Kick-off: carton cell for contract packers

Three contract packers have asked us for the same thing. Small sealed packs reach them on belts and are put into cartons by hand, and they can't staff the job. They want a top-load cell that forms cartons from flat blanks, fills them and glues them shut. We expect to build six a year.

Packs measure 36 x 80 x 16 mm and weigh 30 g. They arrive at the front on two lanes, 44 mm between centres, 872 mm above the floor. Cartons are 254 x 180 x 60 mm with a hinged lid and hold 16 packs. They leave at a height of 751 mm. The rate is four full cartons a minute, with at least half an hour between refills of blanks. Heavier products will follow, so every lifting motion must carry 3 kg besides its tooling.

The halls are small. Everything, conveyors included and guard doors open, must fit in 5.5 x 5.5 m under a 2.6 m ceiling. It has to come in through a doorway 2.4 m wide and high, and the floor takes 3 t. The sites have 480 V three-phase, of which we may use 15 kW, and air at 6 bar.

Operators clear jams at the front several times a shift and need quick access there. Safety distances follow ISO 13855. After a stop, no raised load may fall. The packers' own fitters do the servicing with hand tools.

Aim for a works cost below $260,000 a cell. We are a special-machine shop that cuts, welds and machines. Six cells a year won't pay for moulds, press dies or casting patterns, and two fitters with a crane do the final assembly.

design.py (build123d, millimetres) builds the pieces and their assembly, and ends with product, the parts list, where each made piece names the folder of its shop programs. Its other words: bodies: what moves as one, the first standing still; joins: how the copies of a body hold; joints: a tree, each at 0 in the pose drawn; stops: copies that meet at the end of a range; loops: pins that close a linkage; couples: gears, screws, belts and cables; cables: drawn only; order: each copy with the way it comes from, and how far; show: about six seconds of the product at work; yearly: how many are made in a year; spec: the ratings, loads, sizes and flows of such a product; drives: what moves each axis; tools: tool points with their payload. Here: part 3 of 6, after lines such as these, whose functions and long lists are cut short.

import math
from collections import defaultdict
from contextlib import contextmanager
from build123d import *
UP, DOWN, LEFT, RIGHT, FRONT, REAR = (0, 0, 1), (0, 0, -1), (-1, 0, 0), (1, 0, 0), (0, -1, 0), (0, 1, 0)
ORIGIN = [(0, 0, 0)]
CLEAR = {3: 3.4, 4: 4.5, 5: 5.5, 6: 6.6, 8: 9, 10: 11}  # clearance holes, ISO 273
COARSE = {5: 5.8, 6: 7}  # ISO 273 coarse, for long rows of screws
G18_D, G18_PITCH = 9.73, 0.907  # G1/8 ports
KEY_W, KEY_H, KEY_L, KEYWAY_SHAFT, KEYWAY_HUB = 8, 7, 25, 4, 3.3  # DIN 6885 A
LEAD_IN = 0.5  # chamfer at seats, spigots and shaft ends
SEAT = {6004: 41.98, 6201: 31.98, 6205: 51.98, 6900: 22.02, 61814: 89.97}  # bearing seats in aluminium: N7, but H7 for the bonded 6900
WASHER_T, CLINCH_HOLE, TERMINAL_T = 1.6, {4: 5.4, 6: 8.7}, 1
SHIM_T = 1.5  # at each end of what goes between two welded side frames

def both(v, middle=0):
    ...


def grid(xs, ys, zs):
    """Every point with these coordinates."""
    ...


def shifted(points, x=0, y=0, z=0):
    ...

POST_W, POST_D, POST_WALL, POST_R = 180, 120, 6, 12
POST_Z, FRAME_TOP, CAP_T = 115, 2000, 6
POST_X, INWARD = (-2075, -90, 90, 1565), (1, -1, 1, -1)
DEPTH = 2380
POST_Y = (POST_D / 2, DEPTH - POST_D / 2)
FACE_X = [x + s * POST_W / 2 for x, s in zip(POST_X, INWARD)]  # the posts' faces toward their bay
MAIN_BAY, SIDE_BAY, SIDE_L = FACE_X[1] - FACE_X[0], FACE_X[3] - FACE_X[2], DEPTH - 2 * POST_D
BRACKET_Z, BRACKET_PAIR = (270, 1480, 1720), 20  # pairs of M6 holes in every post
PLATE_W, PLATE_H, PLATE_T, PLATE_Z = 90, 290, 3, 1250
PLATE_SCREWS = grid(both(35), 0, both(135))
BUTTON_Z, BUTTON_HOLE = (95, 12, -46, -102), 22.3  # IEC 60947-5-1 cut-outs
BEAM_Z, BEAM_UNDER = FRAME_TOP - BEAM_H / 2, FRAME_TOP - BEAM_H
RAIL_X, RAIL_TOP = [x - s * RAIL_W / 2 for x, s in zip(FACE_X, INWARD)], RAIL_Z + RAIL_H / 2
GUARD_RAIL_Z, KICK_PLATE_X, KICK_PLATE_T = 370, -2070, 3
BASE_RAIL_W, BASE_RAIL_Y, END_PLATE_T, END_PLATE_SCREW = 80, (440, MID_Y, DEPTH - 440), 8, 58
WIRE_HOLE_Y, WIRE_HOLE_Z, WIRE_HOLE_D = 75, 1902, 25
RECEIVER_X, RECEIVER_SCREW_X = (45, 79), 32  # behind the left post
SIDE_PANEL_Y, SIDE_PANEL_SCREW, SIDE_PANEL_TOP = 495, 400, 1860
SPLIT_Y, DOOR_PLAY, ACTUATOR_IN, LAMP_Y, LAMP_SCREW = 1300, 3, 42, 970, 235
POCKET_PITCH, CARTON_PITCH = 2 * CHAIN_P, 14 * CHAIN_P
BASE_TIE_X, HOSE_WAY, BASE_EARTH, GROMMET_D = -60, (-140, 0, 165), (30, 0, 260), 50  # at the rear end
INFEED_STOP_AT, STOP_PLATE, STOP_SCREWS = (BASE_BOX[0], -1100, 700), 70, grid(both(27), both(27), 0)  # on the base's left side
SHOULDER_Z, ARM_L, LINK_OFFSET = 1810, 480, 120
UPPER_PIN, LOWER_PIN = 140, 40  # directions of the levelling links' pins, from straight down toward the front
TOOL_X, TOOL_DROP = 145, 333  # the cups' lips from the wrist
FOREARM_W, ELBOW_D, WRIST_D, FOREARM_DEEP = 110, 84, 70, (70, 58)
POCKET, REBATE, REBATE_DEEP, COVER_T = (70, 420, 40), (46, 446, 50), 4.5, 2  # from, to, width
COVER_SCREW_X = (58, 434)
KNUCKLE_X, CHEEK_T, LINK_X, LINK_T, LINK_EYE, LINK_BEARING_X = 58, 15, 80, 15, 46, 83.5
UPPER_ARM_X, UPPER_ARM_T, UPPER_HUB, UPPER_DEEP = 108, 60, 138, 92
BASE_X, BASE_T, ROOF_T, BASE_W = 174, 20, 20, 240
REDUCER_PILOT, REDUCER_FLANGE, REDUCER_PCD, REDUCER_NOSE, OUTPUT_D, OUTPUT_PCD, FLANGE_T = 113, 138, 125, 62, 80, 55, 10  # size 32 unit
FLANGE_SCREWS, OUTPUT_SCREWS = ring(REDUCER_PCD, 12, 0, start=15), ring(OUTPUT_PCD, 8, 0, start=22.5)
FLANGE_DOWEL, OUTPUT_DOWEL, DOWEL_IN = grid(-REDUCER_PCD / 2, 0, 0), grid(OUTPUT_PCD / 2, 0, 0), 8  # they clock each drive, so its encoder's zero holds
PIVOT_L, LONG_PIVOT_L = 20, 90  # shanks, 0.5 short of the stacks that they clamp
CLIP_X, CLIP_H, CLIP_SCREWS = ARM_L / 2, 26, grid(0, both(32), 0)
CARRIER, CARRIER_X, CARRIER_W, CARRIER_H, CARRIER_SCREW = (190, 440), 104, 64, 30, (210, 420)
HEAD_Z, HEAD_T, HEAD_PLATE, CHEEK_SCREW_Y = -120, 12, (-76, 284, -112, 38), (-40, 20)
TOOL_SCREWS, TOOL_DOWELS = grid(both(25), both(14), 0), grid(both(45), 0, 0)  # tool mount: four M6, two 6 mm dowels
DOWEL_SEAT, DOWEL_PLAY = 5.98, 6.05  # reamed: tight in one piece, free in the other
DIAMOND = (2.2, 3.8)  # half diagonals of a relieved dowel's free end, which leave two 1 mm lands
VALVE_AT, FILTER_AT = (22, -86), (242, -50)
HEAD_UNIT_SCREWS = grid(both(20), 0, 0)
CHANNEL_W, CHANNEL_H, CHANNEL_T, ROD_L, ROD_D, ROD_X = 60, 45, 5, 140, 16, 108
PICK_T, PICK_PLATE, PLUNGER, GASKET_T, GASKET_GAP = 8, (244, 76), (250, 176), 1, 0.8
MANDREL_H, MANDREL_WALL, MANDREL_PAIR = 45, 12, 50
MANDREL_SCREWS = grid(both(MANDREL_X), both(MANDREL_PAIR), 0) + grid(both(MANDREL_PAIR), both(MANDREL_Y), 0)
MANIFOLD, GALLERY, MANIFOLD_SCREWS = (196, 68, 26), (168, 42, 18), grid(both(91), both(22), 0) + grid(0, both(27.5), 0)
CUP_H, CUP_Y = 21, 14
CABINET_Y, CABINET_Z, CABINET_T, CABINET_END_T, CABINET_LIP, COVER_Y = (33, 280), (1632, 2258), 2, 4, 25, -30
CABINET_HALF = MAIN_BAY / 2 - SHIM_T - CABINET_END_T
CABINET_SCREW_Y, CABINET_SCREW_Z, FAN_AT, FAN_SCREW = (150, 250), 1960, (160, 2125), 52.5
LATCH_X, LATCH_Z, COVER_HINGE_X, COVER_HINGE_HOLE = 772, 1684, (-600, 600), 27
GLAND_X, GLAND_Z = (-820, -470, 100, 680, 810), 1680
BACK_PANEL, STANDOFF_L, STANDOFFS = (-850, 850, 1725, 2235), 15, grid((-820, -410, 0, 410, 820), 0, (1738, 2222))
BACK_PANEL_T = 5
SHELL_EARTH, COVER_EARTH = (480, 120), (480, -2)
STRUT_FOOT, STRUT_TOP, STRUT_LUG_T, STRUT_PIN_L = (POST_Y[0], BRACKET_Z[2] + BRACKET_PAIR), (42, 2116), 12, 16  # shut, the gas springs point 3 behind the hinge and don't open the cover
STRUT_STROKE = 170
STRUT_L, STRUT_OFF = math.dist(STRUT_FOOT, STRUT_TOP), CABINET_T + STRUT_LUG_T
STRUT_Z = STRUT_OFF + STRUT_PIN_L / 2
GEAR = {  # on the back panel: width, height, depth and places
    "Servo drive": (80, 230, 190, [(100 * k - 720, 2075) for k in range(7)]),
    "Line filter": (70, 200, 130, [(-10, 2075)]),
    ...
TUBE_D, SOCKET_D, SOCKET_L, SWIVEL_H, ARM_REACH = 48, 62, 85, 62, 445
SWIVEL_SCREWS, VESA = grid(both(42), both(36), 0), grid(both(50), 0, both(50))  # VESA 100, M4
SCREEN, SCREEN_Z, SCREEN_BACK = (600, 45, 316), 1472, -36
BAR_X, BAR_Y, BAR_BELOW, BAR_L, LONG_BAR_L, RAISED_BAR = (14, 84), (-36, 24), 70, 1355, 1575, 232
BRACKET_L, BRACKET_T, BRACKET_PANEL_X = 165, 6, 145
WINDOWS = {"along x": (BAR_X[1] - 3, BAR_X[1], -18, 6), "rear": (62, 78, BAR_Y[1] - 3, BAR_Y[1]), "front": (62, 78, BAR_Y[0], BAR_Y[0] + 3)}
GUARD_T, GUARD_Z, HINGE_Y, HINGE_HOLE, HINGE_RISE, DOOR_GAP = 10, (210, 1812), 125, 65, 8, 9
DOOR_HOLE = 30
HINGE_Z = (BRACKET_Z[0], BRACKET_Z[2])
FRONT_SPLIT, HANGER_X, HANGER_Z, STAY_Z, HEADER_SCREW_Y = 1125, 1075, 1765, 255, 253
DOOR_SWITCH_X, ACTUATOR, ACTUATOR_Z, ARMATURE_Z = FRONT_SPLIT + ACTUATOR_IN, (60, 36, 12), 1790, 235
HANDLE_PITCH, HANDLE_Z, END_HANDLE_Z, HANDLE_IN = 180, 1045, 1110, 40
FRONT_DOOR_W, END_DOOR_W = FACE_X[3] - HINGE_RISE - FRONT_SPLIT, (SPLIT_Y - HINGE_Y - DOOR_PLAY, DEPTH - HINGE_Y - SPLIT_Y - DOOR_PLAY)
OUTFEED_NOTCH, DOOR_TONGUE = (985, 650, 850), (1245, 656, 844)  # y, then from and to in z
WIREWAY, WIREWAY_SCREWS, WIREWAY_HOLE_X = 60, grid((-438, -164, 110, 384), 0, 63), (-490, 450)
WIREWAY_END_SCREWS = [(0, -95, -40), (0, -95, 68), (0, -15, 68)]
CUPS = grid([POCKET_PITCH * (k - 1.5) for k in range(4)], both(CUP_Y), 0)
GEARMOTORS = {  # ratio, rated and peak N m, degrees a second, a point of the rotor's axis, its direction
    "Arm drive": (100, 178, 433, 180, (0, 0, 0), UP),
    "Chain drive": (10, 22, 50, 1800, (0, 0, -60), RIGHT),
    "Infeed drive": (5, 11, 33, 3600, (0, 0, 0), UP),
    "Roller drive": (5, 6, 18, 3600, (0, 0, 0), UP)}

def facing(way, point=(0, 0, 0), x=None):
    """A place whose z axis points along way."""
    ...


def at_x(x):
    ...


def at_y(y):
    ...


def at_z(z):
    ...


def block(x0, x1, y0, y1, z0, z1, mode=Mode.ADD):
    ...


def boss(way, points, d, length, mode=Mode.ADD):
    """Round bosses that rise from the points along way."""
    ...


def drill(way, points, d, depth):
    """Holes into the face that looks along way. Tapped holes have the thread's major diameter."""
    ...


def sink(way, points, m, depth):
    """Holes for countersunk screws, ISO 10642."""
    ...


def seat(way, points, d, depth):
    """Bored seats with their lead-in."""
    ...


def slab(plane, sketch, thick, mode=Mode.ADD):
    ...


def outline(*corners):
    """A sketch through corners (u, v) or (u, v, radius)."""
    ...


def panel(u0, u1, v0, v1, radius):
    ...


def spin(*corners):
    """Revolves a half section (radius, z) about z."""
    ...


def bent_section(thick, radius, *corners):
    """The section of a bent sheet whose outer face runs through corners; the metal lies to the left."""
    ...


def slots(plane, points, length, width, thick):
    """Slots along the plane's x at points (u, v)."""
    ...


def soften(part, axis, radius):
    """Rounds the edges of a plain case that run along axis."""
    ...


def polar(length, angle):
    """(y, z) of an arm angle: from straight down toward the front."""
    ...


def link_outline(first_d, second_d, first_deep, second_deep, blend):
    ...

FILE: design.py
def make_upper_arm():
    output_z = BASE_X + BASE_T - REDUCER_NOSE - UPPER_ARM_X
    with BuildPart() as p:
        slab(at_z(0), link_outline(UPPER_HUB, UPPER_HUB, UPPER_DEEP, UPPER_DEEP, 30), UPPER_ARM_T)
        block(-UPPER_HUB, ARM_L + UPPER_HUB, *both(UPPER_HUB / 2 - 1.5), 0, UPPER_ARM_T, Mode.INTERSECT)  # flats for the vise
        for pocket in ((78, CLIP_X - 10), (CLIP_X + 10, ARM_L - 78)):
            slab(at_z(8), panel(*pocket, *both(UPPER_DEEP / 2 - 8), 14), UPPER_ARM_T, Mode.SUBTRACT)
        drill(UP, shifted(CLIP_SCREWS, CLIP_X, z=UPPER_ARM_T), 5, 15)
        drill(UP, grid(0, 0, UPPER_ARM_T), REDUCER_PILOT + 6, UPPER_ARM_T - output_z - 3)
        drill(UP, grid(0, 0, output_z + 3), OUTPUT_D, 3)
        drill(DOWN, OUTPUT_SCREWS, CLEAR[8], output_z)
        drill(DOWN, OUTPUT_DOWEL, DOWEL_SEAT, output_z)
        seat(UP, grid(ARM_L, 0, UPPER_ARM_T), REDUCER_PILOT, UPPER_ARM_T)
        drill(DOWN, grid(ARM_L, 0, 0), REDUCER_PILOT + 2, UPPER_ARM_T / 2)
        drill(UP, shifted(FLANGE_SCREWS, ARM_L, z=UPPER_ARM_T), 6, 22)
        drill(UP, shifted(FLANGE_DOWEL, ARM_L, z=UPPER_ARM_T), DOWEL_SEAT, DOWEL_IN + 2)
    return p.part


def make_elbow_hub():
    """Its spigots centre it in forearm and reducer; the knuckle's bearing sits on the 70 mm seat."""
    long, seat_end, c = UPPER_ARM_X + UPPER_ARM_T - REDUCER_NOSE - FOREARM_W / 2, KNUCKLE_X + CHEEK_T - FOREARM_W / 2, LEAD_IN
    with BuildPart() as p:
        spin((0, -4), (14.99 - c, -4), (14.99, c - 4), (14.99, 0), (35.01 - c, 0), (35.01, c), (35.01, seat_end), (38, seat_end), (38, seat_end + 4), (35, seat_end + 4), (35, long),
             (14.99, long), (14.99, long + 4 - c), (14.99 - c, long + 4), (0, long + 4))
        drill(DOWN, OUTPUT_SCREWS, CLEAR[8], long)
        drill(DOWN, OUTPUT_DOWEL, DOWEL_SEAT, long)
    return p.part


def make_forearm():
    half = FOREARM_W / 2
    with BuildPart() as p:
        slab(at_z(-half), link_outline(ELBOW_D, WRIST_D, *FOREARM_DEEP, 20), FOREARM_W)
        for way, side in ((UP, 1), (DOWN, -1)):
            face = Plane(facing(way, (0, 0, side * half)))
            slab(face, panel(*REBATE[:2], *both(REBATE[2] / 2), 12), -REBATE_DEEP, Mode.SUBTRACT)
            slab(face, panel(*POCKET[:2], *both(POCKET[2] / 2), 12), 4 - half, Mode.SUBTRACT)
            drill(way, grid(COVER_SCREW_X, 0, side * (half - REBATE_DEEP)), 4, 14)
            seat(way, grid(ARM_L, 0, side * half), SEAT[6004], 12 if side > 0 else 12.5)  # the deeper seat lets the spacer set the distance
        drill(UP, grid(ARM_L, 0, half), 25, FOREARM_W)
        seat(UP, grid(0, 0, half), 30, 5)
        drill(DOWN, shifted(OUTPUT_SCREWS, z=-half), CLEAR[8], FOREARM_W)
        drill(DOWN, shifted(OUTPUT_SCREWS, z=-half), 15, 13)
        drill(UP, shifted(OUTPUT_DOWEL, z=half), DOWEL_PLAY, DOWEL_IN + 2)
    return p.part


def make_forearm_cover():
    with BuildPart() as p:
        slab(at_z(0), panel(REBATE[0] + 0.5, REBATE[1] - 0.5, *both(REBATE[2] / 2 - 0.5), 11.5), COVER_T)
        drill(DOWN, grid(COVER_SCREW_X, 0, 0), CLEAR[4], COVER_T)
    return p.part


def make_knuckle():
    pins = [polar(LINK_OFFSET, a) for a in (UPPER_PIN, LOWER_PIN)]
    with BuildPart() as p:
        slab(at_z(0), outline((pins[0][0] - 18, pins[0][1] + 42, 18), (pins[1][0] - 18, pins[1][1] - 42, 18), (56, -34, 50), (56, 34, 50)), CHEEK_T)
        seat(UP, grid(0, 0, CHEEK_T), SEAT[61814], 10)
        drill(DOWN, ORIGIN, 84, CHEEK_T)
        drill(DOWN, [(*q, 0) for q in pins], 10, CHEEK_T)
    return p.part

def make_link():
    with BuildPart() as p:
        slab(at_z(0), link_outline(LINK_EYE, LINK_EYE, 22, 22, 30), LINK_T)
        seat(UP, grid((0, ARM_L), 0, LINK_T), SEAT[6201], LINK_X + LINK_T - LINK_BEARING_X)
        drill(DOWN, grid((0, ARM_L), 0, 0), 25, LINK_T)
        drill(DOWN, grid(CARRIER_SCREW, 0, 0), CLEAR[5], LINK_T)
    return p.part


def make_link_spacer():
    length = LINK_BEARING_X - KNUCKLE_X - CHEEK_T
    with BuildPart() as p:
        spin((6.25, 0), (9 - LEAD_IN, 0), (9, LEAD_IN), (9, length - LEAD_IN), (9 - LEAD_IN, length), (6.25, length))
    return p.part


def make_long_link_spacer():
    long = BASE_X - LINK_BEARING_X - 10
    with BuildPart() as p:
        spin((6.25, 0), (9, 0), (9, 3), (14, 8), (14, long - LEAD_IN), (14 - LEAD_IN, long), (6.25, long))
    return p.part


def make_wrist_spacer():
    """It takes the pin's clamping force from one inner ring to the other."""
    with BuildPart() as p:
        boss(UP, ORIGIN, 24, FOREARM_W - 24)
        drill(DOWN, ORIGIN, 21, FOREARM_W - 24)
    return p.part


def make_twin_clip():
    with BuildPart() as p:
        slab(at_z(0), panel(*both(10), *both(40), 4), CLIP_H)
        drill(LEFT, [(-10, -12, CLIP_H / 2)], 14, 20)
        drill(LEFT, [(-10, 12, CLIP_H / 2)], 10, 20)
        drill(DOWN, CLIP_SCREWS, CLEAR[5], CLIP_H)
    return p.part


def make_shoulder_screw(length=PIVOT_L):
    with BuildPart() as p:
        spin((0, -length - 13), (5, -length - 13), (5, -length), (5.99, -length), (5.99, 0), (9, 0), (9, 7), (8, 8), (0, 8))
        with BuildSketch(at_z(8)):
            RegularPolygon(3, 6, major_radius=False)
        extrude(amount=-4, mode=Mode.SUBTRACT)
    return p.part


def make_long_shoulder_screw():
    return make_shoulder_screw(LONG_PIVOT_L)


def make_knuckle_bearing_inner_ring():
    return make_bearing_ring(70, 90, 10, True)


def make_knuckle_bearing_outer_ring():
    return make_bearing_ring(70, 90, 10, False)


def make_cable_chain():
    """Eight links with their end brackets, which stand on the levelling link."""
    z0, count = CARRIER_X - LINK_X, 8
    pitch = (CARRIER[1] - CARRIER[0]) / count
    with BuildPart() as p:
        block(*CARRIER, *both(CARRIER_H / 2), z0, z0 + CARRIER_W)
        block(*CARRIER, *both(CARRIER_H / 2 - 3), z0 + 6, z0 + CARRIER_W - 6, Mode.SUBTRACT)
        with Locations(*[(CARRIER[0] + pitch * (k + 0.5), 0, z0 + CARRIER_W / 2) for k in range(count)]):
            Box(pitch / 2, CARRIER_H, CARRIER_W - 20, mode=Mode.SUBTRACT)
        boss(UP, grid(CARRIER_SCREW, 0, LINK_T), 16, z0 - LINK_T)
        drill(DOWN, grid(CARRIER_SCREW, 0, LINK_T), 5, 12)
    return p.part


def make_cheek():
    u, v = polar(LINK_OFFSET, LOWER_PIN)
    with BuildPart() as p:
        slab(at_z(0), outline((u - 22, HEAD_Z, 1), (34, HEAD_Z, 1), (34, 30, 28), (-22, 30, 28), (u - 22, v + 14, 20)), CHEEK_T)
        seat(UP, grid(0, 0, CHEEK_T), 20, CHEEK_T)
        drill(DOWN, [(u, v, 0)], 10, CHEEK_T)
        drill(FRONT, grid(CHEEK_SCREW_Y, HEAD_Z, CHEEK_T / 2), 6, 22)
    return p.part


def make_wrist_pin():
    long, c = 2 * (KNUCKLE_X + CHEEK_T) - 2, LEAD_IN  # the end room covers the tolerances of all that it clamps
    with BuildPart() as p:
        spin((0, -5), (14 - c, -5), (14, c - 5), (14, 0), (9.99, 0), (9.99, long - c), (9.99 - c, long), (0, long))
        drill(UP, grid(0, 0, long), 8, 24)
    return p.part


def make_wrist_washer(bore=20.5):
    with BuildPart() as p:
        with BuildSketch():
            Circle(13.5)
            Circle(bore / 2, mode=Mode.SUBTRACT)
        extrude(amount=KNUCKLE_X - FOREARM_W / 2)
    return p.part


def make_end_washer():
    return make_wrist_washer(CLEAR[8])


def make_head_plate():
    with BuildPart() as p:
        slab(at_z(-HEAD_T), panel(*HEAD_PLATE, 8), HEAD_T)
        sink(DOWN, grid(both(KNUCKLE_X + CHEEK_T / 2), CHEEK_SCREW_Y, -HEAD_T), 6, HEAD_T)
        sink(DOWN, [q for at in (VALVE_AT, FILTER_AT) for q in shifted(HEAD_UNIT_SCREWS, *at, -HEAD_T)], 5, HEAD_T)
        drill(UP, shifted(TOOL_SCREWS, TOOL_X), 6, HEAD_T)
        drill(UP, shifted(TOOL_DOWELS, TOOL_X), DOWEL_SEAT, HEAD_T)
    return p.part


def make_dowel():
    with BuildPart() as p:
        spin((0, 0), (2.4, 0), (3, 0.6), (3, 15.4), (2.4, 16), (0, 16))
    return p.part


def make_diamond_dowel():
    """Head 6 g6, shank 6 m6. Beside a pilot or a round dowel it only clocks the joint: it gives along x, the line between the two."""
    x, y = DIAMOND
    with BuildPart() as p:
        spin((0, 0), (2.4, 0), (2.995, 0.6), (2.995, DOWEL_IN - 1), (2.5, DOWEL_IN - 1), (2.5, DOWEL_IN), (3, DOWEL_IN), (3, 15.4), (2.4, 16), (0, 16))
        with BuildSketch():
            Circle(y + 1)
            Polygon((x, 0), (0, y), (-x, 0), (0, -y), align=None, mode=Mode.SUBTRACT)
        extrude(amount=DOWEL_IN, mode=Mode.SUBTRACT)
    return p.part


def make_head_valve():
    with BuildPart() as p:
        block(-30, 30, -22, 22, 0, 54)
        soften(p, Axis.Y, 4)
        block(-20, 20, -22, -20, 12, 44, Mode.SUBTRACT)
        drill(DOWN, HEAD_UNIT_SCREWS, 5, 12)
    return p.part


def make_head_valve_plugs():
    with BuildPart() as p:
        block(-38, -30, -20, 16, 6, 50)
        boss(LEFT, grid(-38, -12, (14, 28, 42)), 12, 16)
    return p.part


def make_vacuum_filter_head():
    with BuildPart() as p:
        block(-40, 40, -26, 26, 0, 50)
        soften(p, Axis.Z, 5)
        block(-56, -36, -24, 24, 30, 104)
        drill(RIGHT, grid(-36, 0, 79), 24, 10)
        drill(DOWN, HEAD_UNIT_SCREWS, 5, 12)
    return p.part


def make_vacuum_filter_bowl():
    with BuildPart() as p:
        boss(RIGHT, grid(-36, 0, 79), 46, 78)
        boss(LEFT, grid(-36, 0, 79), 24, 10)
        fillet(p.edges().sort_by(Axis.X)[-1], 6)
    return p.part


def make_arm_drive_gear_case():
    """The flange's seat is z = 0; the output looks along -z."""
    with BuildPart() as p:
        pilot, bore = REDUCER_PILOT / 2 - 0.01, OUTPUT_D / 2 + 0.05
        spin((bore, 6 - REDUCER_NOSE), (pilot - 1, 6 - REDUCER_NOSE), (pilot, 7 - REDUCER_NOSE), (pilot, 0), (REDUCER_FLANGE / 2, 0), (REDUCER_FLANGE / 2, FLANGE_T), (8, FLANGE_T),
             (8, -12), (bore + 6, -12), (bore + 6, -36.1), (bore, -36.1))
        drill(DOWN, FLANGE_SCREWS, CLEAR[6], FLANGE_T)
        drill(DOWN, FLANGE_DOWEL, DOWEL_PLAY, FLANGE_T)
    return p.part


def make_arm_drive_output():
    with BuildPart() as p:
        r = OUTPUT_D / 2 - 0.01
        spin((15, -REDUCER_NOSE), (r, -REDUCER_NOSE), (r, -36.05), (r + 6, -36.05), (r + 6, -12.05), (8, -12.05), (8, -30), (0, -30), (0, 5 - REDUCER_NOSE), (15, 5 - REDUCER_NOSE))
        drill(DOWN, shifted(OUTPUT_SCREWS, z=-REDUCER_NOSE), 8, 18)
        drill(DOWN, shifted(OUTPUT_DOWEL, z=-REDUCER_NOSE), DOWEL_PLAY, DOWEL_IN + 2)
    return p.part


def make_arm_drive_motor():
    """Stator, then brake and encoder under the end cap."""
    with BuildPart() as p:
        spin((7.05, FLANGE_T), (48, FLANGE_T), (48, 66), (44, 68), (44, 92, 6), (0, 92), (0, 84), (7.05, 84), (7.05, 58.1), (26.5, 58.1), (26.5, 17.9), (7.05, 17.9))
        boss(REAR, grid(0, 40, 80), 18, 18)  # hybrid socket
    return p.part


def make_arm_drive_rotor():
    with BuildPart() as p:
        spin((0, -29), (7, -29), (7, 18), (26, 18), (26, 58), (7, 58), (7, 83), (0, 83))
    return p.part


# Tools
def make_tool_beam(length, heads):
    with BuildPart() as p:
        w, t = CHANNEL_W / 2, CHANNEL_T
        slab(at_x(-length / 2), outline((-w, 0), (-w, -CHANNEL_H), (t - w, -CHANNEL_H), (t - w, -t), (w - t, -t), (w - t, -CHANNEL_H), (w, -CHANNEL_H), (w, 0)), length)
        drill(UP, TOOL_SCREWS, CLEAR[6], t)
        drill(UP, TOOL_DOWELS, DOWEL_PLAY, t)
        sink(UP, grid([x for m in heads for x in both(ROD_X, m)], 0, 0), 5, t)
    return p.part


def make_wide_tool_beam():
    return make_tool_beam(600, both(CARTON_PITCH / 2))


def make_short_tool_beam():
    return make_tool_beam(250, [0])


def make_tool_rod():
    with BuildPart() as p:
        boss(UP, ORIGIN, ROD_D, ROD_L)
        drill(UP, grid(0, 0, ROD_L), 5, 18)
        drill(DOWN, ORIGIN, 5, 18)
    return p.part


def make_pick_plate(size=PICK_PLATE, more_screws=()):
    with BuildPart() as p:
        with BuildSketch(at_z(-PICK_T)):
            RectangleRounded(*size, 6)
        extrude(amount=PICK_T)
        drill(UP, grid(both(ROD_X), 0, 0) + MANIFOLD_SCREWS + [*more_screws], CLEAR[5], PICK_T)
        drill(UP, ORIGIN, G18_D, PICK_T)
    return p.part


def make_plunger():
    return make_pick_plate(PLUNGER, MANDREL_SCREWS)


def make_mandrel_end(length=PLUNGER[1]):
    """The cups draw the blank against the four bars, which back its creases and press the glued corners on the die."""
    with BuildPart() as p:
        block(*both(length / 2), *both(MANDREL_WALL / 2), -MANDREL_H, 0)
        drill(UP, grid(both(MANDREL_PAIR), 0, 0), 5, 18)
    return p.part


def make_mandrel_side():
    return make_mandrel_end(PLUNGER[0] - 2 * MANDREL_WALL)


def make_manifold_gasket():
    with BuildPart() as p:
        with BuildSketch(at_z(-GASKET_T)):
            RectangleRounded(*MANIFOLD[:2], 6)
            RectangleRounded(*GALLERY[:2], 8, mode=Mode.SUBTRACT)
        extrude(amount=GASKET_T)
        drill(UP, MANIFOLD_SCREWS, CLEAR[5], GASKET_T)
    return p.part


def make_manifold():
    with BuildPart() as p:
        with BuildSketch(at_z(-MANIFOLD[2])):
            RectangleRounded(*MANIFOLD[:2], 6)
        extrude(amount=MANIFOLD[2])
        with BuildSketch():
            RectangleRounded(*GALLERY[:2], 8)
        extrude(amount=-GALLERY[2], mode=Mode.SUBTRACT)
        drill(UP, MANIFOLD_SCREWS, 5, 18)
        drill(DOWN, shifted(CUPS, z=-MANIFOLD[2]), 5, MANIFOLD[2] - GALLERY[2])
    return p.part


def make_suction_cup():
    with BuildPart() as p:
        spin((1.1, 4.5), (2.5, 4.5), (2.5, 0), (4.5, 0), (4.5, -7), (9.2, -10.5), (5.5, -14), (10, -CUP_H), (8.8, -CUP_H), (4, -14), (7, -10.5), (1.1, -7))
    return p.part


def make_vacuum_fitting():
    with BuildPart() as p:
        spin((3, -6), (G18_D / 2, -6), (G18_D / 2, 0), (7.5, 0), (7.5, 14), (6, 14), (6, 18), (4.05, 18), (4.05, 4), (3, 4))
    return p.part


# Cabinet: drawn about the middle of the main bay
def make_cabinet_shell():
    (y0, y1), (z0, z1) = CABINET_Y, CABINET_Z
    with BuildPart() as p:
        slab(at_x(-CABINET_HALF), bent_section(CABINET_T, CABINET_T, (y0, z0 + CABINET_LIP), (y0, z0), (y1, z0), (y1, z1), (y0, z1), (y0, z1 - CABINET_LIP)), 2 * CABINET_HALF)
        drill(REAR, grid(GLAND_X, y1, GLAND_Z), GROMMET_D, CABINET_T)
        drill(REAR, shifted(STANDOFFS, y=y1), CLINCH_HOLE[6], CABINET_T)
        drill(UP, grid([x for m in COVER_HINGE_X for x in both(BRACKET_PAIR, m)], y0 - 1 + COVER_HINGE_HOLE, z1), CLINCH_HOLE[4], CABINET_T)
        drill(DOWN, [(*SHELL_EARTH, z0)], 6, CABINET_T)
    return p.part


def make_cabinet_end():
    with BuildPart() as p:
        slab(at_x(0), panel(*CABINET_Y, *CABINET_Z, 2 * CABINET_T), CABINET_END_T)
        drill(LEFT, grid(0, POST_Y[0], both(BRACKET_PAIR, BRACKET_Z[2])), CLEAR[6], CABINET_END_T)
        drill(LEFT, grid(0, CABINET_SCREW_Y, CABINET_SCREW_Z), CLEAR[6], CABINET_END_T)
        drill(LEFT, grid(0, WIRE_HOLE_Y, WIRE_HOLE_Z), WIRE_HOLE_D, CABINET_END_T)
        for v in range(-48, 49, 12):  # a finger-safe grille
            slots(at_x(0), [(FAN_AT[0], FAN_AT[1] + v)], round(2 * math.sqrt(56 ** 2 - v ** 2)), 7, CABINET_END_T)
        drill(LEFT, grid(0, both(FAN_SCREW, FAN_AT[0]), both(FAN_SCREW, FAN_AT[1])), 4, CABINET_END_T)
    return p.part


def make_cabinet_cover():
    (z0, z1), rim, t, x = CABINET_Z, CABINET_Y[0] - 2, CABINET_T, CABINET_HALF
    with BuildPart() as p:
        slab(at_x(2.5 * t - x), bent_section(t, t, (rim, z1), (COVER_Y, z1), (COVER_Y, z0), (rim, z0)), 2 * x - 5 * t)
        slab(at_z(z0 + 2.5 * t), bent_section(t, t, (-x, rim), (-x, COVER_Y), (x, COVER_Y), (x, rim)), z1 - z0 - 5 * t)
        drill(FRONT, grid(both(LATCH_X), COVER_Y, LATCH_Z), BUTTON_HOLE, t)
        drill(UP, grid([u for m in COVER_HINGE_X for u in both(BRACKET_PAIR, m)], rim + 1 - COVER_HINGE_HOLE, z1), CLINCH_HOLE[4], t)
        drill(UP, [(*COVER_EARTH, z1)], 6, t)
    return p.part


def make_strut_lug():
    with BuildPart() as p:
        slab(at_x(0), panel(COVER_Y + 10 - STRUT_TOP[0], 14, *both(50), 4), STRUT_LUG_T)
        drill(LEFT, ORIGIN, 6, STRUT_LUG_T)
    return p.part


def make_gas_spring_tube():
    """It lies along x from its eye; z points into the cabinet."""
    with BuildPart() as p:
        boss(UP, grid(0, 0, STRUT_OFF + 0.1), 16, STRUT_PIN_L - 0.2)
        boss(RIGHT, grid(0, 0, STRUT_Z), 10, 20)
        boss(RIGHT, grid(20, 0, STRUT_Z), 19, STRUT_STROKE + 60)
        drill(RIGHT, grid(STRUT_STROKE + 80, 0, STRUT_Z), 8.1, 30)
        drill(RIGHT, grid(STRUT_STROKE + 50, 0, STRUT_Z), 15.1, STRUT_STROKE + 20)
        drill(DOWN, grid(0, 0, STRUT_OFF), 8.1, STRUT_PIN_L)
    return p.part


def make_gas_spring_rod():
    with BuildPart() as p:
        boss(UP, grid(STRUT_L, 0, STRUT_OFF + 0.1), 16, STRUT_PIN_L - 0.2)
        boss(RIGHT, grid(40, 0, STRUT_Z), 8, STRUT_L - 40)
        boss(RIGHT, grid(40, 0, STRUT_Z), 15, 10)
        drill(DOWN, grid(STRUT_L, 0, STRUT_OFF), 8.1, STRUT_PIN_L)
    return p.part


def make_strut_pin(length=STRUT_PIN_L):
    with BuildPart() as p:
        spin((0, -11), (3, -11), (3, 0), (4, 0), (4, length), (6.5, length), (6.5, length + 5.5), (0, length + 5.5))
        with BuildSketch(at_z(length + 5.5)):
            RegularPolygon(2, 6, major_radius=False)
        extrude(amount=-3, mode=Mode.SUBTRACT)
    return p.part


def make_strut_post():
    with BuildPart() as p:
        with BuildSketch():
            RegularPolygon(6.5, 6, major_radius=False)
        extrude(amount=STRUT_OFF)
        boss(DOWN, ORIGIN, 6, 12)
        drill(UP, grid(0, 0, STRUT_OFF), 6, 12)
    return p.part


def make_latch_barrel():
    with BuildPart() as p:
        spin((6.05, 4), (12, 4), (14, 0), (11, 0), (11, COVER_Y - CABINET_Y[0] - CABINET_T + 0.05), (6.05, COVER_Y - CABINET_Y[0] - CABINET_T + 0.05))
    return p.part


def make_latch_plug():
    with BuildPart() as p:
        spin((0, 7), (8.5, 7), (8.5, 4.05), (6, 4.05), (6, COVER_Y - CABINET_Y[0] - CABINET_T), (0, COVER_Y - CABINET_Y[0] - CABINET_T))
        block(-9, 9, -1, 1, 5, 7, Mode.SUBTRACT)
    return p.part


def make_latch_cam():
    with BuildPart() as p:
        slab(at_z(COVER_Y - CABINET_Y[0] - CABINET_T - 3), panel(-10, 10, -40, 10, 6), 3)
    return p.part


def make_panel_nut():
    with BuildPart() as p:
        with BuildSketch():
            RegularPolygon(13, 6, major_radius=False)
            Circle(11, mode=Mode.SUBTRACT)
        extrude(amount=-5)
    return p.part


def make_back_panel():
    with BuildPart() as p:
        slab(at_y(BACK_PANEL_T), panel(*BACK_PANEL, 6), BACK_PANEL_T)
        drill(FRONT, STANDOFFS, CLEAR[6], BACK_PANEL_T)
        drill(FRONT, [(x, 0, v) for _, high, _, places in GEAR.values() for x, z in places for v in both(high / 2 + 10, z)], 5, BACK_PANEL_T)
    return p.part


def make_standoff():
    with BuildPart() as p:
        boss(UP, ORIGIN, CLINCH_HOLE[6], STANDOFF_L)
        drill(DOWN, ORIGIN, 6, STANDOFF_L)
    return p.part


def make_switchgear(name):
    """A case on its mounting tabs, with its terminals or plugs along the lower front."""
    wide, high, deep, _ = GEAR[name]
    with BuildPart() as p:
        block(*both(wide / 2), -deep, 0, *both(high / 2))
        block(*both(wide / 2), -deep, 14 - deep, -high / 2, -high / 4, Mode.SUBTRACT)
        block(-14, 14, -3, 0, *both(high / 2 + 20))
        count = max(2, round(wide / 22))
        drill(FRONT, grid([wide * ((k + 0.5) / count - 0.5) for k in range(count)], 14 - deep, -0.375 * high), 12, 8)
        drill(REAR, grid(0, 0, both(high / 2 + 10)), CLEAR[5], 3)
    return p.part


def make_filter_fan():
    with BuildPart() as p:
        slab(at_z(0), panel(*both(60), *both(60), 6), 25)
        drill(DOWN, ORIGIN, 114, 25)
        boss(UP, ORIGIN, 44, 25)
        with Locations((0, 0, 12)), PolarLocations(39, 7):
            Box(40, 24, 2, rotation=(30, 0, 0))
        drill(DOWN, grid(both(FAN_SCREW), both(FAN_SCREW), 0), CLEAR[4], 25)
    return p.part


def make_grommet(wall=CABINET_T):
    with BuildPart() as p:
        spin((21, -wall - 3), (25, -wall - 3), (26.5, -wall), (25, -wall), (25, 0), (29, 0), (29, 3), (21, 3))
    return p.part


def make_cable_bush(grip=CABINET_END_T + SHIM_T + POST_WALL):
    with BuildPart() as p:
        spin((10, -grip - 3), (12, -grip - 3), (13.2, -grip), (12.5, -grip), (12.5, 0), (16, 0), (16, 3), (10, 3))
    return p.part


def make_post_bush():
    return make_cable_bush(POST_WALL)


def make_fixed_leaf(hole, m, corner=False):
    """A stop hinge about z: it lies on y = HINGE_RISE, or round the corner on x = HINGE_RISE, and opens by 90 degrees."""
    r = HINGE_RISE
    with BuildPart() as p:
        for low, high in ((-35, -12.05), (12.05, 35)):
            boss(UP, grid(0, 0, low), 14, high - low)
            block(0, r, -18, r, low, high)
        for low, high in ((-42, -35.5), (35.5, 42)):  # the stops, which the door meets
            block(-r, r, -24, -9, low, high)
        block(2, r, -24, -9, -42, 42)
        boss(UP, grid(0, 0, -35), 6, 70)
        if corner:
            block(2, r, -hole - 14, -7.5, -35, 35)
            drill(RIGHT, grid(r, -hole, both(BRACKET_PAIR)), CLEAR[m], r - 2)
        else:
            block(7.5, hole + 14, 2, r, -35, 35)
            drill(REAR, grid(hole, r, both(BRACKET_PAIR)), CLEAR[m], r - 2)
    return p.part


def make_moving_leaf(hole, m):
    r = HINGE_RISE
    with BuildPart() as p:
        boss(UP, grid(0, 0, -12), 14, 24)
        block(-9, -3, 2, 6, -12, 12)
        block(-hole - 14, -8.5, 2, r, -35, 35)
        drill(DOWN, grid(0, 0, -12), 6.1, 24)
        drill(REAR, grid(-hole, r, both(BRACKET_PAIR)), CLEAR[m], r - 2)
    return p.part


# Screen
def make_arm_swivel():
    with BuildPart() as p:
        slab(at_z(0), panel(*both(54), *both(48), 8), 10)
        boss(UP, ORIGIN, 72, SWIVEL_H + 38)
        fillet(p.edges().sort_by(Axis.Z)[-1], 10)
        boss(FRONT, grid(0, 0, SWIVEL_H), SOCKET_D, SOCKET_L)
        drill(FRONT, grid(0, -SOCKET_L, SWIVEL_H), TUBE_D + 0.4, SOCKET_L - 40)
        drill(FRONT, grid(0, -SOCKET_L, SWIVEL_H), 36, SOCKET_L)
        drill(DOWN, ORIGIN, 40, SWIVEL_H + 22)
        drill(UP, grid(0, 20 - SOCKET_L, SWIVEL_H + SOCKET_D / 2), 8, 12)
        drill(DOWN, SWIVEL_SCREWS, CLEAR[6], 10)
    return p.part


def make_arm_elbow():
    r = SOCKET_D / 2
    with BuildPart() as p:
        boss(REAR, grid(0, -r, 0), SOCKET_D, SOCKET_L + r)
        boss(DOWN, grid(0, 0, r), SOCKET_D + 1, SOCKET_L + r + 15)
        slab(at_x(-40), outline((-45, -15), (15, 45), (-45, 45)), 80, Mode.SUBTRACT)
        drill(REAR, grid(0, SOCKET_L, 0), TUBE_D + 0.4, SOCKET_L - 40)
        drill(DOWN, grid(0, 0, -SOCKET_L - 15), TUBE_D + 0.4, SOCKET_L - 25)
        drill(REAR, grid(0, SOCKET_L, 0), 36, SOCKET_L + 4)
        drill(DOWN, grid(0, 0, -SOCKET_L - 15), 37, SOCKET_L + 19)
        drill(UP, grid(0, SOCKET_L - 20, r), 8, 12)
        drill(REAR, grid(0, r + 0.5, -SOCKET_L), 8, 12)
    return p.part


def make_screen_coupling():
    with BuildPart() as p:
        slab(at_y(SCREEN_BACK + 6), panel(*both(60), *both(60), 8), 6)
        boss(UP, grid(0, 0, -30), SOCKET_D + 2, 130)
        drill(UP, grid(0, 0, 100), TUBE_D + 0.4, 50)
        drill(UP, grid(0, 0, 100), 36, 120)
        drill(FRONT, grid(0, SCREEN_BACK, 0), 30, -SCREEN_BACK)
        drill(REAR, grid(0, SOCKET_D / 2 + 1, 78), 8, 12)
        drill(FRONT, shifted(VESA, y=SCREEN_BACK), CLEAR[4], 6)
    return p.part


def make_arm_tube(length=ARM_REACH - 80):
    with BuildPart() as p:
        boss(UP, ORIGIN, TUBE_D, length)
        drill(DOWN, ORIGIN, TUBE_D - 8, length)
    return p.part


def make_drop_tube():
    return make_arm_tube(FRAME_TOP + SWIVEL_H - 40 - SCREEN_Z - 50)


def make_screen_case():
    wide, deep, high = SCREEN
    with BuildPart() as p:
        slab(at_y(0), panel(*both(wide / 2), *both(high / 2), 5), deep)
        block(*both(wide / 2 - 6), -deep, 5 - deep, *both(high / 2 - 6), Mode.SUBTRACT)
        drill(REAR, VESA, 4, 10)
    return p.part


def make_screen_bezel():
    wide, deep, high = SCREEN
    with BuildPart() as p:
        block(*both(wide / 2 - 6), -deep, 5 - deep, *both(high / 2 - 6))
        block(*both(wide / 2 - 24), -deep, 5 - deep, *both(high / 2 - 22), Mode.SUBTRACT)
        block(*both(wide / 2 - 16), 2 - deep, 5 - deep, *both(high / 2 - 14), Mode.SUBTRACT)
    return p.part


def make_screen_display():
    wide, deep, high = SCREEN
    with BuildPart() as p:
        block(*both(wide / 2 - 18), 2 - deep, 5 - deep, *both(high / 2 - 16))
    return p.part


# Post plates, buttons and guards
def make_blank_plate(buttons=()):
    with BuildPart() as p:
        slab(at_y(0), panel(*both(PLATE_W / 2), *both(PLATE_H / 2), 8), PLATE_T)
        drill(REAR, PLATE_SCREWS, CLEAR[5], PLATE_T)
        if buttons:
            drill(REAR, grid(0, 0, buttons), BUTTON_HOLE, PLATE_T)
    return p.part


def make_button_plate():
    return make_blank_plate(BUTTON_Z)


def make_key_plate():
    return make_blank_plate(BUTTON_Z[2:3])


def make_stop_plate():
    with BuildPart() as p:
        slab(at_z(0), panel(*both(STOP_PLATE / 2), *both(STOP_PLATE / 2), 6), PLATE_T)
        drill(DOWN, STOP_SCREWS, CLEAR[4], PLATE_T)
        drill(DOWN, ORIGIN, BUTTON_HOLE, PLATE_T)
    return p.part


def make_main_isolator():  # on the left rear post
    with BuildPart() as p:
        slab(at_y(0), panel(*both(PLATE_W / 2), *both(110), 8), 85)
        slab(at_y(0), panel(*both(PLATE_W / 2), *both(PLATE_H / 2), 8), PLATE_T)
        boss(FRONT, grid(0, -85, 0), 60, 8)
        block(-7, 7, -115, -90, -30, 30)
        boss(DOWN, grid(0, -50, -110), 24, 20)  # cord grip
        drill(REAR, PLATE_SCREWS, CLEAR[5], PLATE_T)
    return p.part


def make_push_button():
    with BuildPart() as p:
        spin((0, -45), (11, -45), (11, 0), (14.5, 0), (14.5, 9), (11.5, 11), (11.5, 13, 1), (0, 13))
    return p.part


def make_stop_button():
    with BuildPart() as p:
        spin((0, -45), (11, -45), (11, 0), (14.5, 0), (14.5, 9), (10, 9), (10, 20), (20, 20), (20, 32, 8), (0, 32))
    return p.part


def make_key_switch():
    with BuildPart() as p:
        spin((0, -45), (11, -45), (11, 0), (14.5, 0), (14.5, 9), (10, 12), (0, 12))
        slab(at_x(-1), outline((-4, 12), (4, 12), (11, 22, 3), (11, 38, 6), (-11, 38, 6), (-11, 22, 3)), 2)
    return p.part


def make_post_bracket():
    with BuildPart() as p:
        slab(at_z(-35), bent_section(BRACKET_T, BRACKET_T, (BRACKET_L, BAR_Y[1] + BRACKET_T), (0, BAR_Y[1] + BRACKET_T), (0, -22)), 70)
        drill(LEFT, grid(0, 0, both(BRACKET_PAIR)), CLEAR[6], BRACKET_T)
        drill(FRONT, grid(sum(BAR_X) / 2, BAR_Y[1], 0), CLEAR[6], BRACKET_T)
        drill(FRONT, grid(BRACKET_PANEL_X, BAR_Y[1], both(BRACKET_PAIR)), 6, BRACKET_T)
    return p.part


def bar_screws(upper):
    return grid(sum(BAR_X) / 2, BAR_Y[1], (0, upper - BRACKET_Z[0]))


def make_curtain_bar(length=BAR_L, upper=BRACKET_Z[1], window=WINDOWS["along x"]):
    """Drawn about its lower bracket."""
    with BuildPart() as p:
        block(*BAR_X, *BAR_Y, -BAR_BELOW, length - BAR_BELOW)
        soften(p, Axis.Z, 5)
        block(*window, -BAR_BELOW, length, Mode.SUBTRACT)
        drill(REAR, bar_screws(upper), 6, 12)
        for way, z in ((DOWN, -BAR_BELOW), (UP, length - BAR_BELOW)):
            drill(way, grid(sum(BAR_X) / 2, 0, z), 24, 8)
    return p.part


def make_curtain_window(length=BAR_L, window=WINDOWS["along x"]):
    """With the two end caps."""
    with BuildPart() as p:
        block(*window, -BAR_BELOW, length - BAR_BELOW)
        for z in (-BAR_BELOW - 24, length - BAR_BELOW):
            block(BAR_X[0] + 6, BAR_X[1], min(-22, window[2]), max(18, window[3]), z, z + 24)
        for way, z in ((UP, -BAR_BELOW), (DOWN, length - BAR_BELOW)):
            boss(way, grid(sum(BAR_X) / 2, 0, z), 24, 8)
    return p.part


def make_long_emitter_bar():
    return make_curtain_bar(LONG_BAR_L, BRACKET_Z[2], WINDOWS["rear"])


def make_long_emitter_window():
    return make_curtain_window(LONG_BAR_L, WINDOWS["rear"])


def make_long_receiver_bar():
    return make_curtain_bar(LONG_BAR_L, BRACKET_Z[2], WINDOWS["front"])


def make_long_receiver_window():
    return make_curtain_window(LONG_BAR_L, WINDOWS["front"])


def make_front_receiver():
    """Drawn from the post's rear face; its optics swivel by 3 degrees toward the emitter."""
    with BuildPart() as p:
        block(*RECEIVER_X, 0, 40, RAIL_TOP + 5, BRACKET_Z[0] - BAR_BELOW + BAR_L)
        soften(p, Axis.Z, 3)
        for z in BRACKET_Z[:2]:
            block(RECEIVER_SCREW_X - 9, RECEIVER_X[0] + 5, 0, 4, *both(12, z))
        drill(FRONT, grid(RECEIVER_SCREW_X, 0, BRACKET_Z[:2]), CLEAR[6], 4)
    return p.part


def guard_screws(x):
    return grid(x, 0, [z for m in HINGE_Z for z in both(BRACKET_PAIR, m)])


def make_front_guard():
    """Drawn from its post."""
    with BuildPart() as p:
        slab(at_y(GUARD_T), panel(BAR_X[1] + 2, FRONT_SPLIT - FACE_X[2], *GUARD_Z, 6), GUARD_T)
        drill(FRONT, guard_screws(BRACKET_PANEL_X) + grid(both(BRACKET_PAIR, HANGER_X - FACE_X[2]), 0, (STAY_Z, HANGER_Z)), CLEAR[6], GUARD_T)
    return p.part


def make_rear_guard():
    with BuildPart() as p:
        slab(at_y(GUARD_T), panel(BAR_X[1] + 2 - SIDE_BAY / 2, SIDE_BAY / 2 - 8, *GUARD_Z, 6), GUARD_T)
        drill(FRONT, guard_screws(both(SIDE_BAY / 2 - BRACKET_PANEL_X)), CLEAR[6], GUARD_T)
    return p.part


def make_door(width, handle_z, notch=None, held_z=(ACTUATOR_Z, ARMATURE_Z)):
    """Drawn from its hinge line along x. A notch or a tongue closes it round the outfeed."""
    z0, z1 = GUARD_Z
    cut = [(width, notch[1], 6), (notch[0], notch[1], 12), (notch[0], notch[2], 12), (width, notch[2], 6)] if notch else []
    with BuildPart() as p:
        slab(at_y(GUARD_T / 2), outline((DOOR_GAP, z0, 6), (width, z0, 6), *cut, (width, z1, 6), (DOOR_GAP, z1, 6)), GUARD_T)
        drill(FRONT, shifted(guard_screws(DOOR_HOLE), y=-GUARD_T / 2), CLEAR[6], GUARD_T)
        drill(FRONT, grid(width - HANDLE_IN, -GUARD_T / 2, both(HANDLE_PITCH / 2, handle_z)), CLEAR[6], GUARD_T)
        drill(FRONT, grid(both(BRACKET_PAIR, width - ACTUATOR_IN), -GUARD_T / 2, held_z), CLEAR[6], GUARD_T)
    return p.part


def make_front_door():
    return make_door(FRONT_DOOR_W, HANDLE_Z, held_z=ACTUATOR_Z)


def make_outfeed_door():
    return make_door(END_DOOR_W[0], END_HANDLE_Z, (OUTFEED_NOTCH[0] - HINGE_Y, *OUTFEED_NOTCH[1:]))


def make_end_door():
    return make_door(END_DOOR_W[1], END_HANDLE_Z, (DEPTH - HINGE_Y - DOOR_TONGUE[0], *DOOR_TONGUE[1:]))


def make_hinge_backer():
    with BuildPart() as p:
        slab(at_z(0), panel(*both(14), *both(BRACKET_PAIR + 14), 4), 6)
        drill(DOWN, grid(0, both(BRACKET_PAIR), 0), 6, 6)
    return p.part


def make_handle_posts():
    with BuildPart() as p:
        boss(UP, grid(0, both(HANDLE_PITCH / 2), 0), 26, 34)
        block(-13, 13, *both(HANDLE_PITCH / 2 + 13), 22, 34)
        drill(DOWN, grid(0, both(HANDLE_PITCH / 2), 0), 6, 16)
    return p.part


def make_handle_grip():
    with BuildPart() as p:
        block(-12, 12, *both(HANDLE_PITCH / 2 + 6), 34, 48)
        fillet(p.edges().filter_by(Axis.Y).group_by(Axis.Z)[-1], 9)
    return p.part


def make_side_guard():
    with BuildPart() as p:
        slab(at_x(-6), panel(*both(SIDE_PANEL_Y - 3), GUARD_RAIL_Z - 22, SIDE_PANEL_TOP + 22, 6), 6)
        drill(RIGHT, grid(0, both(SIDE_PANEL_SCREW), (GUARD_RAIL_Z, SIDE_PANEL_TOP)), CLEAR[6], 6)
    return p.part

def make_guard_hanger():
    face = POST_Y[0] + BAR_Y[1] + BRACKET_T + GUARD_T
    with BuildPart() as p:
        slab(at_x(-35), bent_section(BRACKET_T, BRACKET_T, (HEADER_SCREW_Y + 22, BEAM_UNDER), (face, BEAM_UNDER), (face, HANGER_Z - 18)), 70)
        drill(UP, grid(both(BRACKET_PAIR), HEADER_SCREW_Y, BEAM_UNDER), CLEAR[6], BRACKET_T)
        drill(FRONT, grid(both(BRACKET_PAIR), face, HANGER_Z), 6, BRACKET_T)
    return p.part


def make_guard_stay():  # from the base rail to the front guard's lower corner
    face = POST_Y[0] + BAR_Y[1] + BRACKET_T + GUARD_T
    with BuildPart() as p:
        slab(at_x(-35), bent_section(BRACKET_T, BRACKET_T, (face, STAY_Z + 18), (face, RAIL_TOP), (BASE_RAIL_Y[0] + 22, RAIL_TOP)), 70)
        drill(DOWN, grid(both(BRACKET_PAIR), BASE_RAIL_Y[0], RAIL_TOP), CLEAR[6], BRACKET_T)
        drill(FRONT, grid(both(BRACKET_PAIR), face, STAY_Z), 6, BRACKET_T)
    return p.part


def make_door_switch():
    face = 110 - ACTUATOR[2]
    with BuildPart() as p:
        block(-15, face, -32, 32, -8, 0)
        block(face - 40, face, -32, 32, -50, -8)
        drill(UP, grid(0, both(BRACKET_PAIR), 0), CLEAR[6], 8)
    return p.part


def make_door_catch():
    return make_door_switch()


def make_door_actuator():
    """Its back lies on the door."""
    wide, high, thick = ACTUATOR
    with BuildPart() as p:
        slab(at_z(0), panel(*both(wide / 2), *both(high / 2), 4), thick)
        drill(DOWN, grid(both(BRACKET_PAIR), 0, 0), 6, thick)
    return p.part


def make_door_armature():
    return make_door_actuator()


def make_wireway():
    half, w = SIDE_BAY / 2 - 3, WIREWAY
    with BuildPart() as p:
        block(*both(half), -w, 0, *both(w / 2))
        for x in (4 - half, half - 150, half - 125, half - 4):  # flanges
            block(*both(4, x), -w - 9, 0, *both(w / 2 + 9))
        for x in (60 - half, -110, 380):  # latches
            block(*both(13, x), -w - 10, -w, -8, w / 2 + 3)
        block(*both(half - 160), -w - 3, -w, w / 2 - 8, w / 2)
        for x, _, z in WIREWAY_SCREWS:
            block(*both(12, x), -2, 0, 0, z + 12)
        slab(at_x(half), panel(-w - 45, -2, -50, 78, 4), SIDE_BAY / 2 - half)  # the end plate on the side beam
        block(*both(half), 2 - w, -2, *both(w / 2 - 2), Mode.SUBTRACT)
        drill(REAR, WIREWAY_SCREWS, COARSE[5], 2)
        drill(LEFT, shifted(WIREWAY_END_SCREWS, half), CLEAR[5], SIDE_BAY / 2 - half)
        drill(DOWN, grid(WIREWAY_HOLE_X, -w / 2, -w / 2), 32, 2)  # bushed knock-outs
    return p.part


def make_work_lamp():
    with BuildPart() as p:
        block(-18, 18, *both(LAMP_SCREW - 15), -30, 0)
        fillet(p.edges().filter_by(Axis.Y).group_by(Axis.Z)[0], 14)
        block(-18, 18, *both(LAMP_SCREW + 12), -4, 0)
        drill(UP, grid(0, both(LAMP_SCREW), 0), CLEAR[6], 4)
    return p.part


def make_mains_plug():
    """Pin-and-sleeve plug, IEC 60309; its cord leaves toward +z."""
    with BuildPart() as p:
        spin((0, -95), (25, -95), (25, -140), (29, -140), (29, -95), (42, -95), (42, -70, 4), (33, -66), (33, -25), (20, -18), (18, 0), (0, 0))
    return p.part


def make_air_plug():
    with BuildPart() as p:
        spin((0, -55), (5.5, -55), (5.5, -32), (11, -32), (11, -20), (8, -20), (8, 0), (0, 0))
    return p.part


# Standard parts
def make_screw(kind, m, length):
    socket = {3: 2.5, 4: 3, 5: 4, 6: 5, 8: 6, 10: 8}[m]
    r, tip = m / 2, [(0, -length), (m / 2 - 0.4, -length), (m / 2, 0.4 - length)]
    with BuildPart() as p:
        if kind == "Cap":  # ISO 4762
            head, top = {3: 5.5, 4: 7, 5: 8.5, 6: 10, 8: 13, 10: 16}[m] / 2, m
            spin(*tip, (r, 0), (head, 0), (head, 0.9 * m), (head - 0.1 * m, m), (0, m))
        elif kind == "Button":  # ISO 7380
            head, top, socket = {3: 5.7, 4: 7.6, 5: 9.5, 6: 10.5, 8: 14}[m] / 2, 0.55 * m, 0.62 * m
            spin(*tip, (r, 0), (head, 0), (head, 0.2 * top), (0.8 * head, 0.65 * top), (0.45 * head, top), (0, top))
        elif kind == "Flat":  # ISO 10642
            top, socket = 0, 0.62 * m
            spin(*tip, (r, -0.62 * m), (1.12 * m, 0), (0, 0))
        else:  # ISO 4026
            top, socket = 0, m / 2
            spin(*tip, (r, 0), (0, 0))
        with BuildSketch(at_z(top)):
            RegularPolygon(socket / 2, 6, major_radius=False)
        extrude(amount=-0.4 * m, mode=Mode.SUBTRACT)
    return p.part


def make_bearing_ring(bore, outside, width, inner):
    race = bore + 0.32 * (outside - bore)
    with BuildPart() as p:
        boss(UP, ORIGIN, race if inner else outside, width)
        drill(DOWN, ORIGIN, bore if inner else race + 0.1, width)
    return p.part


def make_washer(bore=8.4, d=16):  # ISO 7089
    with BuildPart() as p:
        boss(UP, ORIGIN, d, WASHER_T)
        drill(DOWN, ORIGIN, bore, WASHER_T)
    return p.part


def make_large_washer():
    return make_washer(6.4, 18)


def make_shim():
    with BuildPart() as p:
        boss(UP, ORIGIN, 24, SHIM_T)
        drill(DOWN, ORIGIN, 6.4, SHIM_T)
    return p.part


def make_lock_nut(m):  # ISO 7040
    flats, high, top = {5: (8, 4.7, 6.2), 6: (10, 5.2, 7), 8: (13, 6.8, 9.2)}[m]
    with BuildPart() as p:
        spin((m / 2, 0), (flats / 2, 0), (0.58 * flats, 0.1 * m), (0.58 * flats, high - 0.1 * m), (flats / 2, high), (0.47 * flats, high), (0.4 * flats, top), (m / 2, top))
        with BuildSketch():
            RegularPolygon(flats / 2, 6, major_radius=False)
        extrude(amount=top, mode=Mode.INTERSECT)
    return p.part


def make_clinch_nut(m):
    r, high = {4: (3.95, 2), 6: (5.5, 4)}[m]
    with BuildPart() as p:
        spin((m / 2, -0.9), (CLINCH_HOLE[m] / 2, -0.9), (CLINCH_HOLE[m] / 2, 0), (r, 0), (r, high), (m / 2, high))
    return p.part


def make_earth_stud():
    with BuildPart() as p:
        spin((0, 0), (3, 0), (3, 15.4), (2.4, 16), (0, 16))
    return p.part


def make_ring_terminal():
    with BuildPart() as p:
        boss(UP, ORIGIN, 12, TERMINAL_T)
        block(0, 16, -3, 3, 0, TERMINAL_T)
        boss(RIGHT, grid(12, 0, 3.4), 6.4, 12)
        drill(DOWN, ORIGIN, 6.4, TERMINAL_T)
    return p.part


def make_key():
    with BuildPart() as p:
        with BuildSketch():
            SlotOverall(KEY_L, KEY_W)
        extrude(amount=KEY_H)
    return p.part


def make_clamp_lever():
    with BuildPart() as p:
        spin((0, -14), (3, -14), (3, 0), (7, 0), (7, 8), (9, 10), (9, 26), (7, 29), (0, 29))
        slab(at_y(4), outline((0, 15), (50, 24, 3), (50, 32, 3), (0, 27)), 8)
    return p.part


# Where each copy stands, how it is held, and in which order it comes
PLACES, BODIES = defaultdict(list), defaultdict(list, frame=[])
JOINS, JOINTS, STOPS, LOOPS, COUPLES, DRIVES, TOOLS, CABLES, ORDER = ([] for _ in range(9))
BENCHES, MOTORS, EARTHS = [ORDER], {}, {}


def point_of(place, point=(0, 0, 0)):
    return [round(v, 4) for v in (place * Pos(*point)).position]


def way_of(place, way):
    return [round(v, 6) for v in (place * Pos(*way)).position - place.position]


def copy_of(piece, place, body="frame"):
    PLACES[piece].append(place)
    name = f"{piece}-{len(PLACES[piece])}"
    BODIES[body].append(name)
    return name


def step(names, way, travel=60, path=None):
    BENCHES[-1].append({"put": names, "path": path} if path else {"put": names, "from": list(way), "travel": travel})
    return names


def put(piece, place, way=UP, body="frame", travel=60):
    return step([copy_of(piece, place, body)], way, travel)[0]


def put_all(piece, places, way=UP, body="frame", travel=60):
    return step([copy_of(piece, place, body) for place in places], way, travel)


def put_unit(pieces, place, way=UP, bodies=None, travel=60):
    """The parts of one bought unit, in one step."""
    return step([copy_of(piece, place, body) for piece, body in zip(pieces, bodies or ["frame"] * len(pieces))], way, travel)


def put_belt(piece, place):
    name = copy_of(piece, place)
    BENCHES[-1].append({"put": [name], "in_place": "threaded"})
    return name


def screws(piece, place, way, points, body="frame", travel=None):
    """Screws whose heads bear at the points of that place and look along way."""
    length = int(piece.rpartition("x")[2])
    return put_all(piece, [place * facing(way, p) for p in points], way_of(place, way), body, travel or length + 2)


def washered(piece, place, way, points, body="frame"):
    """Screws on washers, over slots and on plastic panels."""
    put_all("Washer" if "M8" in piece else "Large washer", [place * facing(way, p) for p in points], way_of(place, way), body, 10)
    screws(piece, place, way, shifted(points, *(WASHER_T * v for v in way)), body)


def nuts(piece, place, way, points, body="frame"):
    return put_all(piece, [place * facing(way, p) for p in points], way_of(place, way), body, 13)


def dowels(piece, place, way, points, body="frame", proud=DOWEL_IN, kind="Dowel"):
    """Pressed into the face of piece that looks along way."""
    back = tuple(-v for v in way)
    join("press", piece, *put_all(kind, [place * facing(back, p) for p in shifted(points, *(proud * v for v in way))], way_of(place, way), body, 20))


def earth_stud(sheet, place, thick, body="frame"):
    """A clinch stud that stands along the place's z, with its terminal on masked metal."""
    join("press", sheet, put("Earth stud", place, way_of(place, DOWN), body, 20))
    EARTHS[sheet] = body, place * Pos(Z=thick)


def earth_terminal(name, screw=None):
    body, place = EARTHS[name]
    put("Ring terminal", place, way_of(place, UP), body, 16)
    if screw:
        screws(screw, place, UP, grid(0, 0, TERMINAL_T), body)
    else:
        nuts("Lock nut M6", place, UP, grid(0, 0, TERMINAL_T), body)


def join(how, first, *others):
    JOINS.extend([first, other, how] for other in others)


def hinge(name, on, moves, at, axis, **words):
    JOINTS.append({"name": name, "type": "hinge", "on": on, "moves": moves, "at": list(at), "axis": list(axis), **words})


@contextmanager
def group(name, way, travel=60, path=None):
    """What is built on the bench first, and then comes from way."""
    BENCHES.append([])
    yield
    steps = BENCHES.pop()
    BENCHES[-1].append({"group": name, "steps": steps})
    step(["@" + name], way, travel, path)


def bearing(size, place, way, inner_body, outer_body):
    return put_unit([f"Bearing {size} inner ring", f"Bearing {size} outer ring"], place, way, [inner_body, outer_body], 30)


def gearmotor(kind, place, way, joint, on, moves, output_place=None, turned=False, **words):
    """A servo with its gearing: the rotor follows the joint that it drives. turned: its socket looks the other way."""
    ratio, rated, peak, speed, rotor_at, rotor_axis = GEARMOTORS[kind]
    axis = facing(rotor_axis, rotor_at)
    MOTORS[joint] = kind, place * axis * Rot(Z=180 * turned) * axis.inverse()
    case, motor, rotor = copy_of(kind + " gear case", place, on), copy_of(kind + " motor", MOTORS[joint][1], on), copy_of(kind + " rotor", place, joint + " rotor")
    output = copy_of(f"{kind} output", output_place or place, moves)
    step([case, motor, rotor, output], way, 110)
    hinge(joint + " rotor", on, joint + " rotor", point_of(place, rotor_at), way_of(place, rotor_axis))
    COUPLES.append({"follows": joint + " rotor", "drive": joint, "ratio": ratio, "between": [rotor, output], "unit": True})
    DRIVES.append({"joint": joint, "by": [motor, rotor], "rated": rated, "peak": peak, "speed": speed, **words})


def cable(d, finish, *points):
    """Corners (x, y, z) on the frame, which are rounded, and places (body, point, direction) that it passes."""
    spots, through = [Vector(*(p[1] if isinstance(p[0], str) else p)) for p in points], []
    for k, (p, spot) in enumerate(zip(points, spots)):
        into, out = spot - spots[max(k - 1, 0)], spots[min(k + 1, len(spots) - 1)] - spot
        if isinstance(p[0], str):
            rows = [(p[0], spot, Vector(*p[2]))]
        elif k in (0, len(points) - 1):
            rows = [("frame", spot, into + out)]
        else:
            bend = min(6 * d, 0.48 * into.length, 0.48 * out.length)
            rows = [("frame", spot - into.normalized() * bend, into), ("frame", spot + out.normalized() * bend, out)]
        through += [[body, [round(v, 1) for v in at], [round(v, 3) for v in way.normalized()]] for body, at, way in rows]
    CABLES.append({"d": d, "finish": finish, "through": through})


def post_place(k, row):
    return Pos(POST_X[k], POST_Y[row]) * Rot(Z=180 * row)
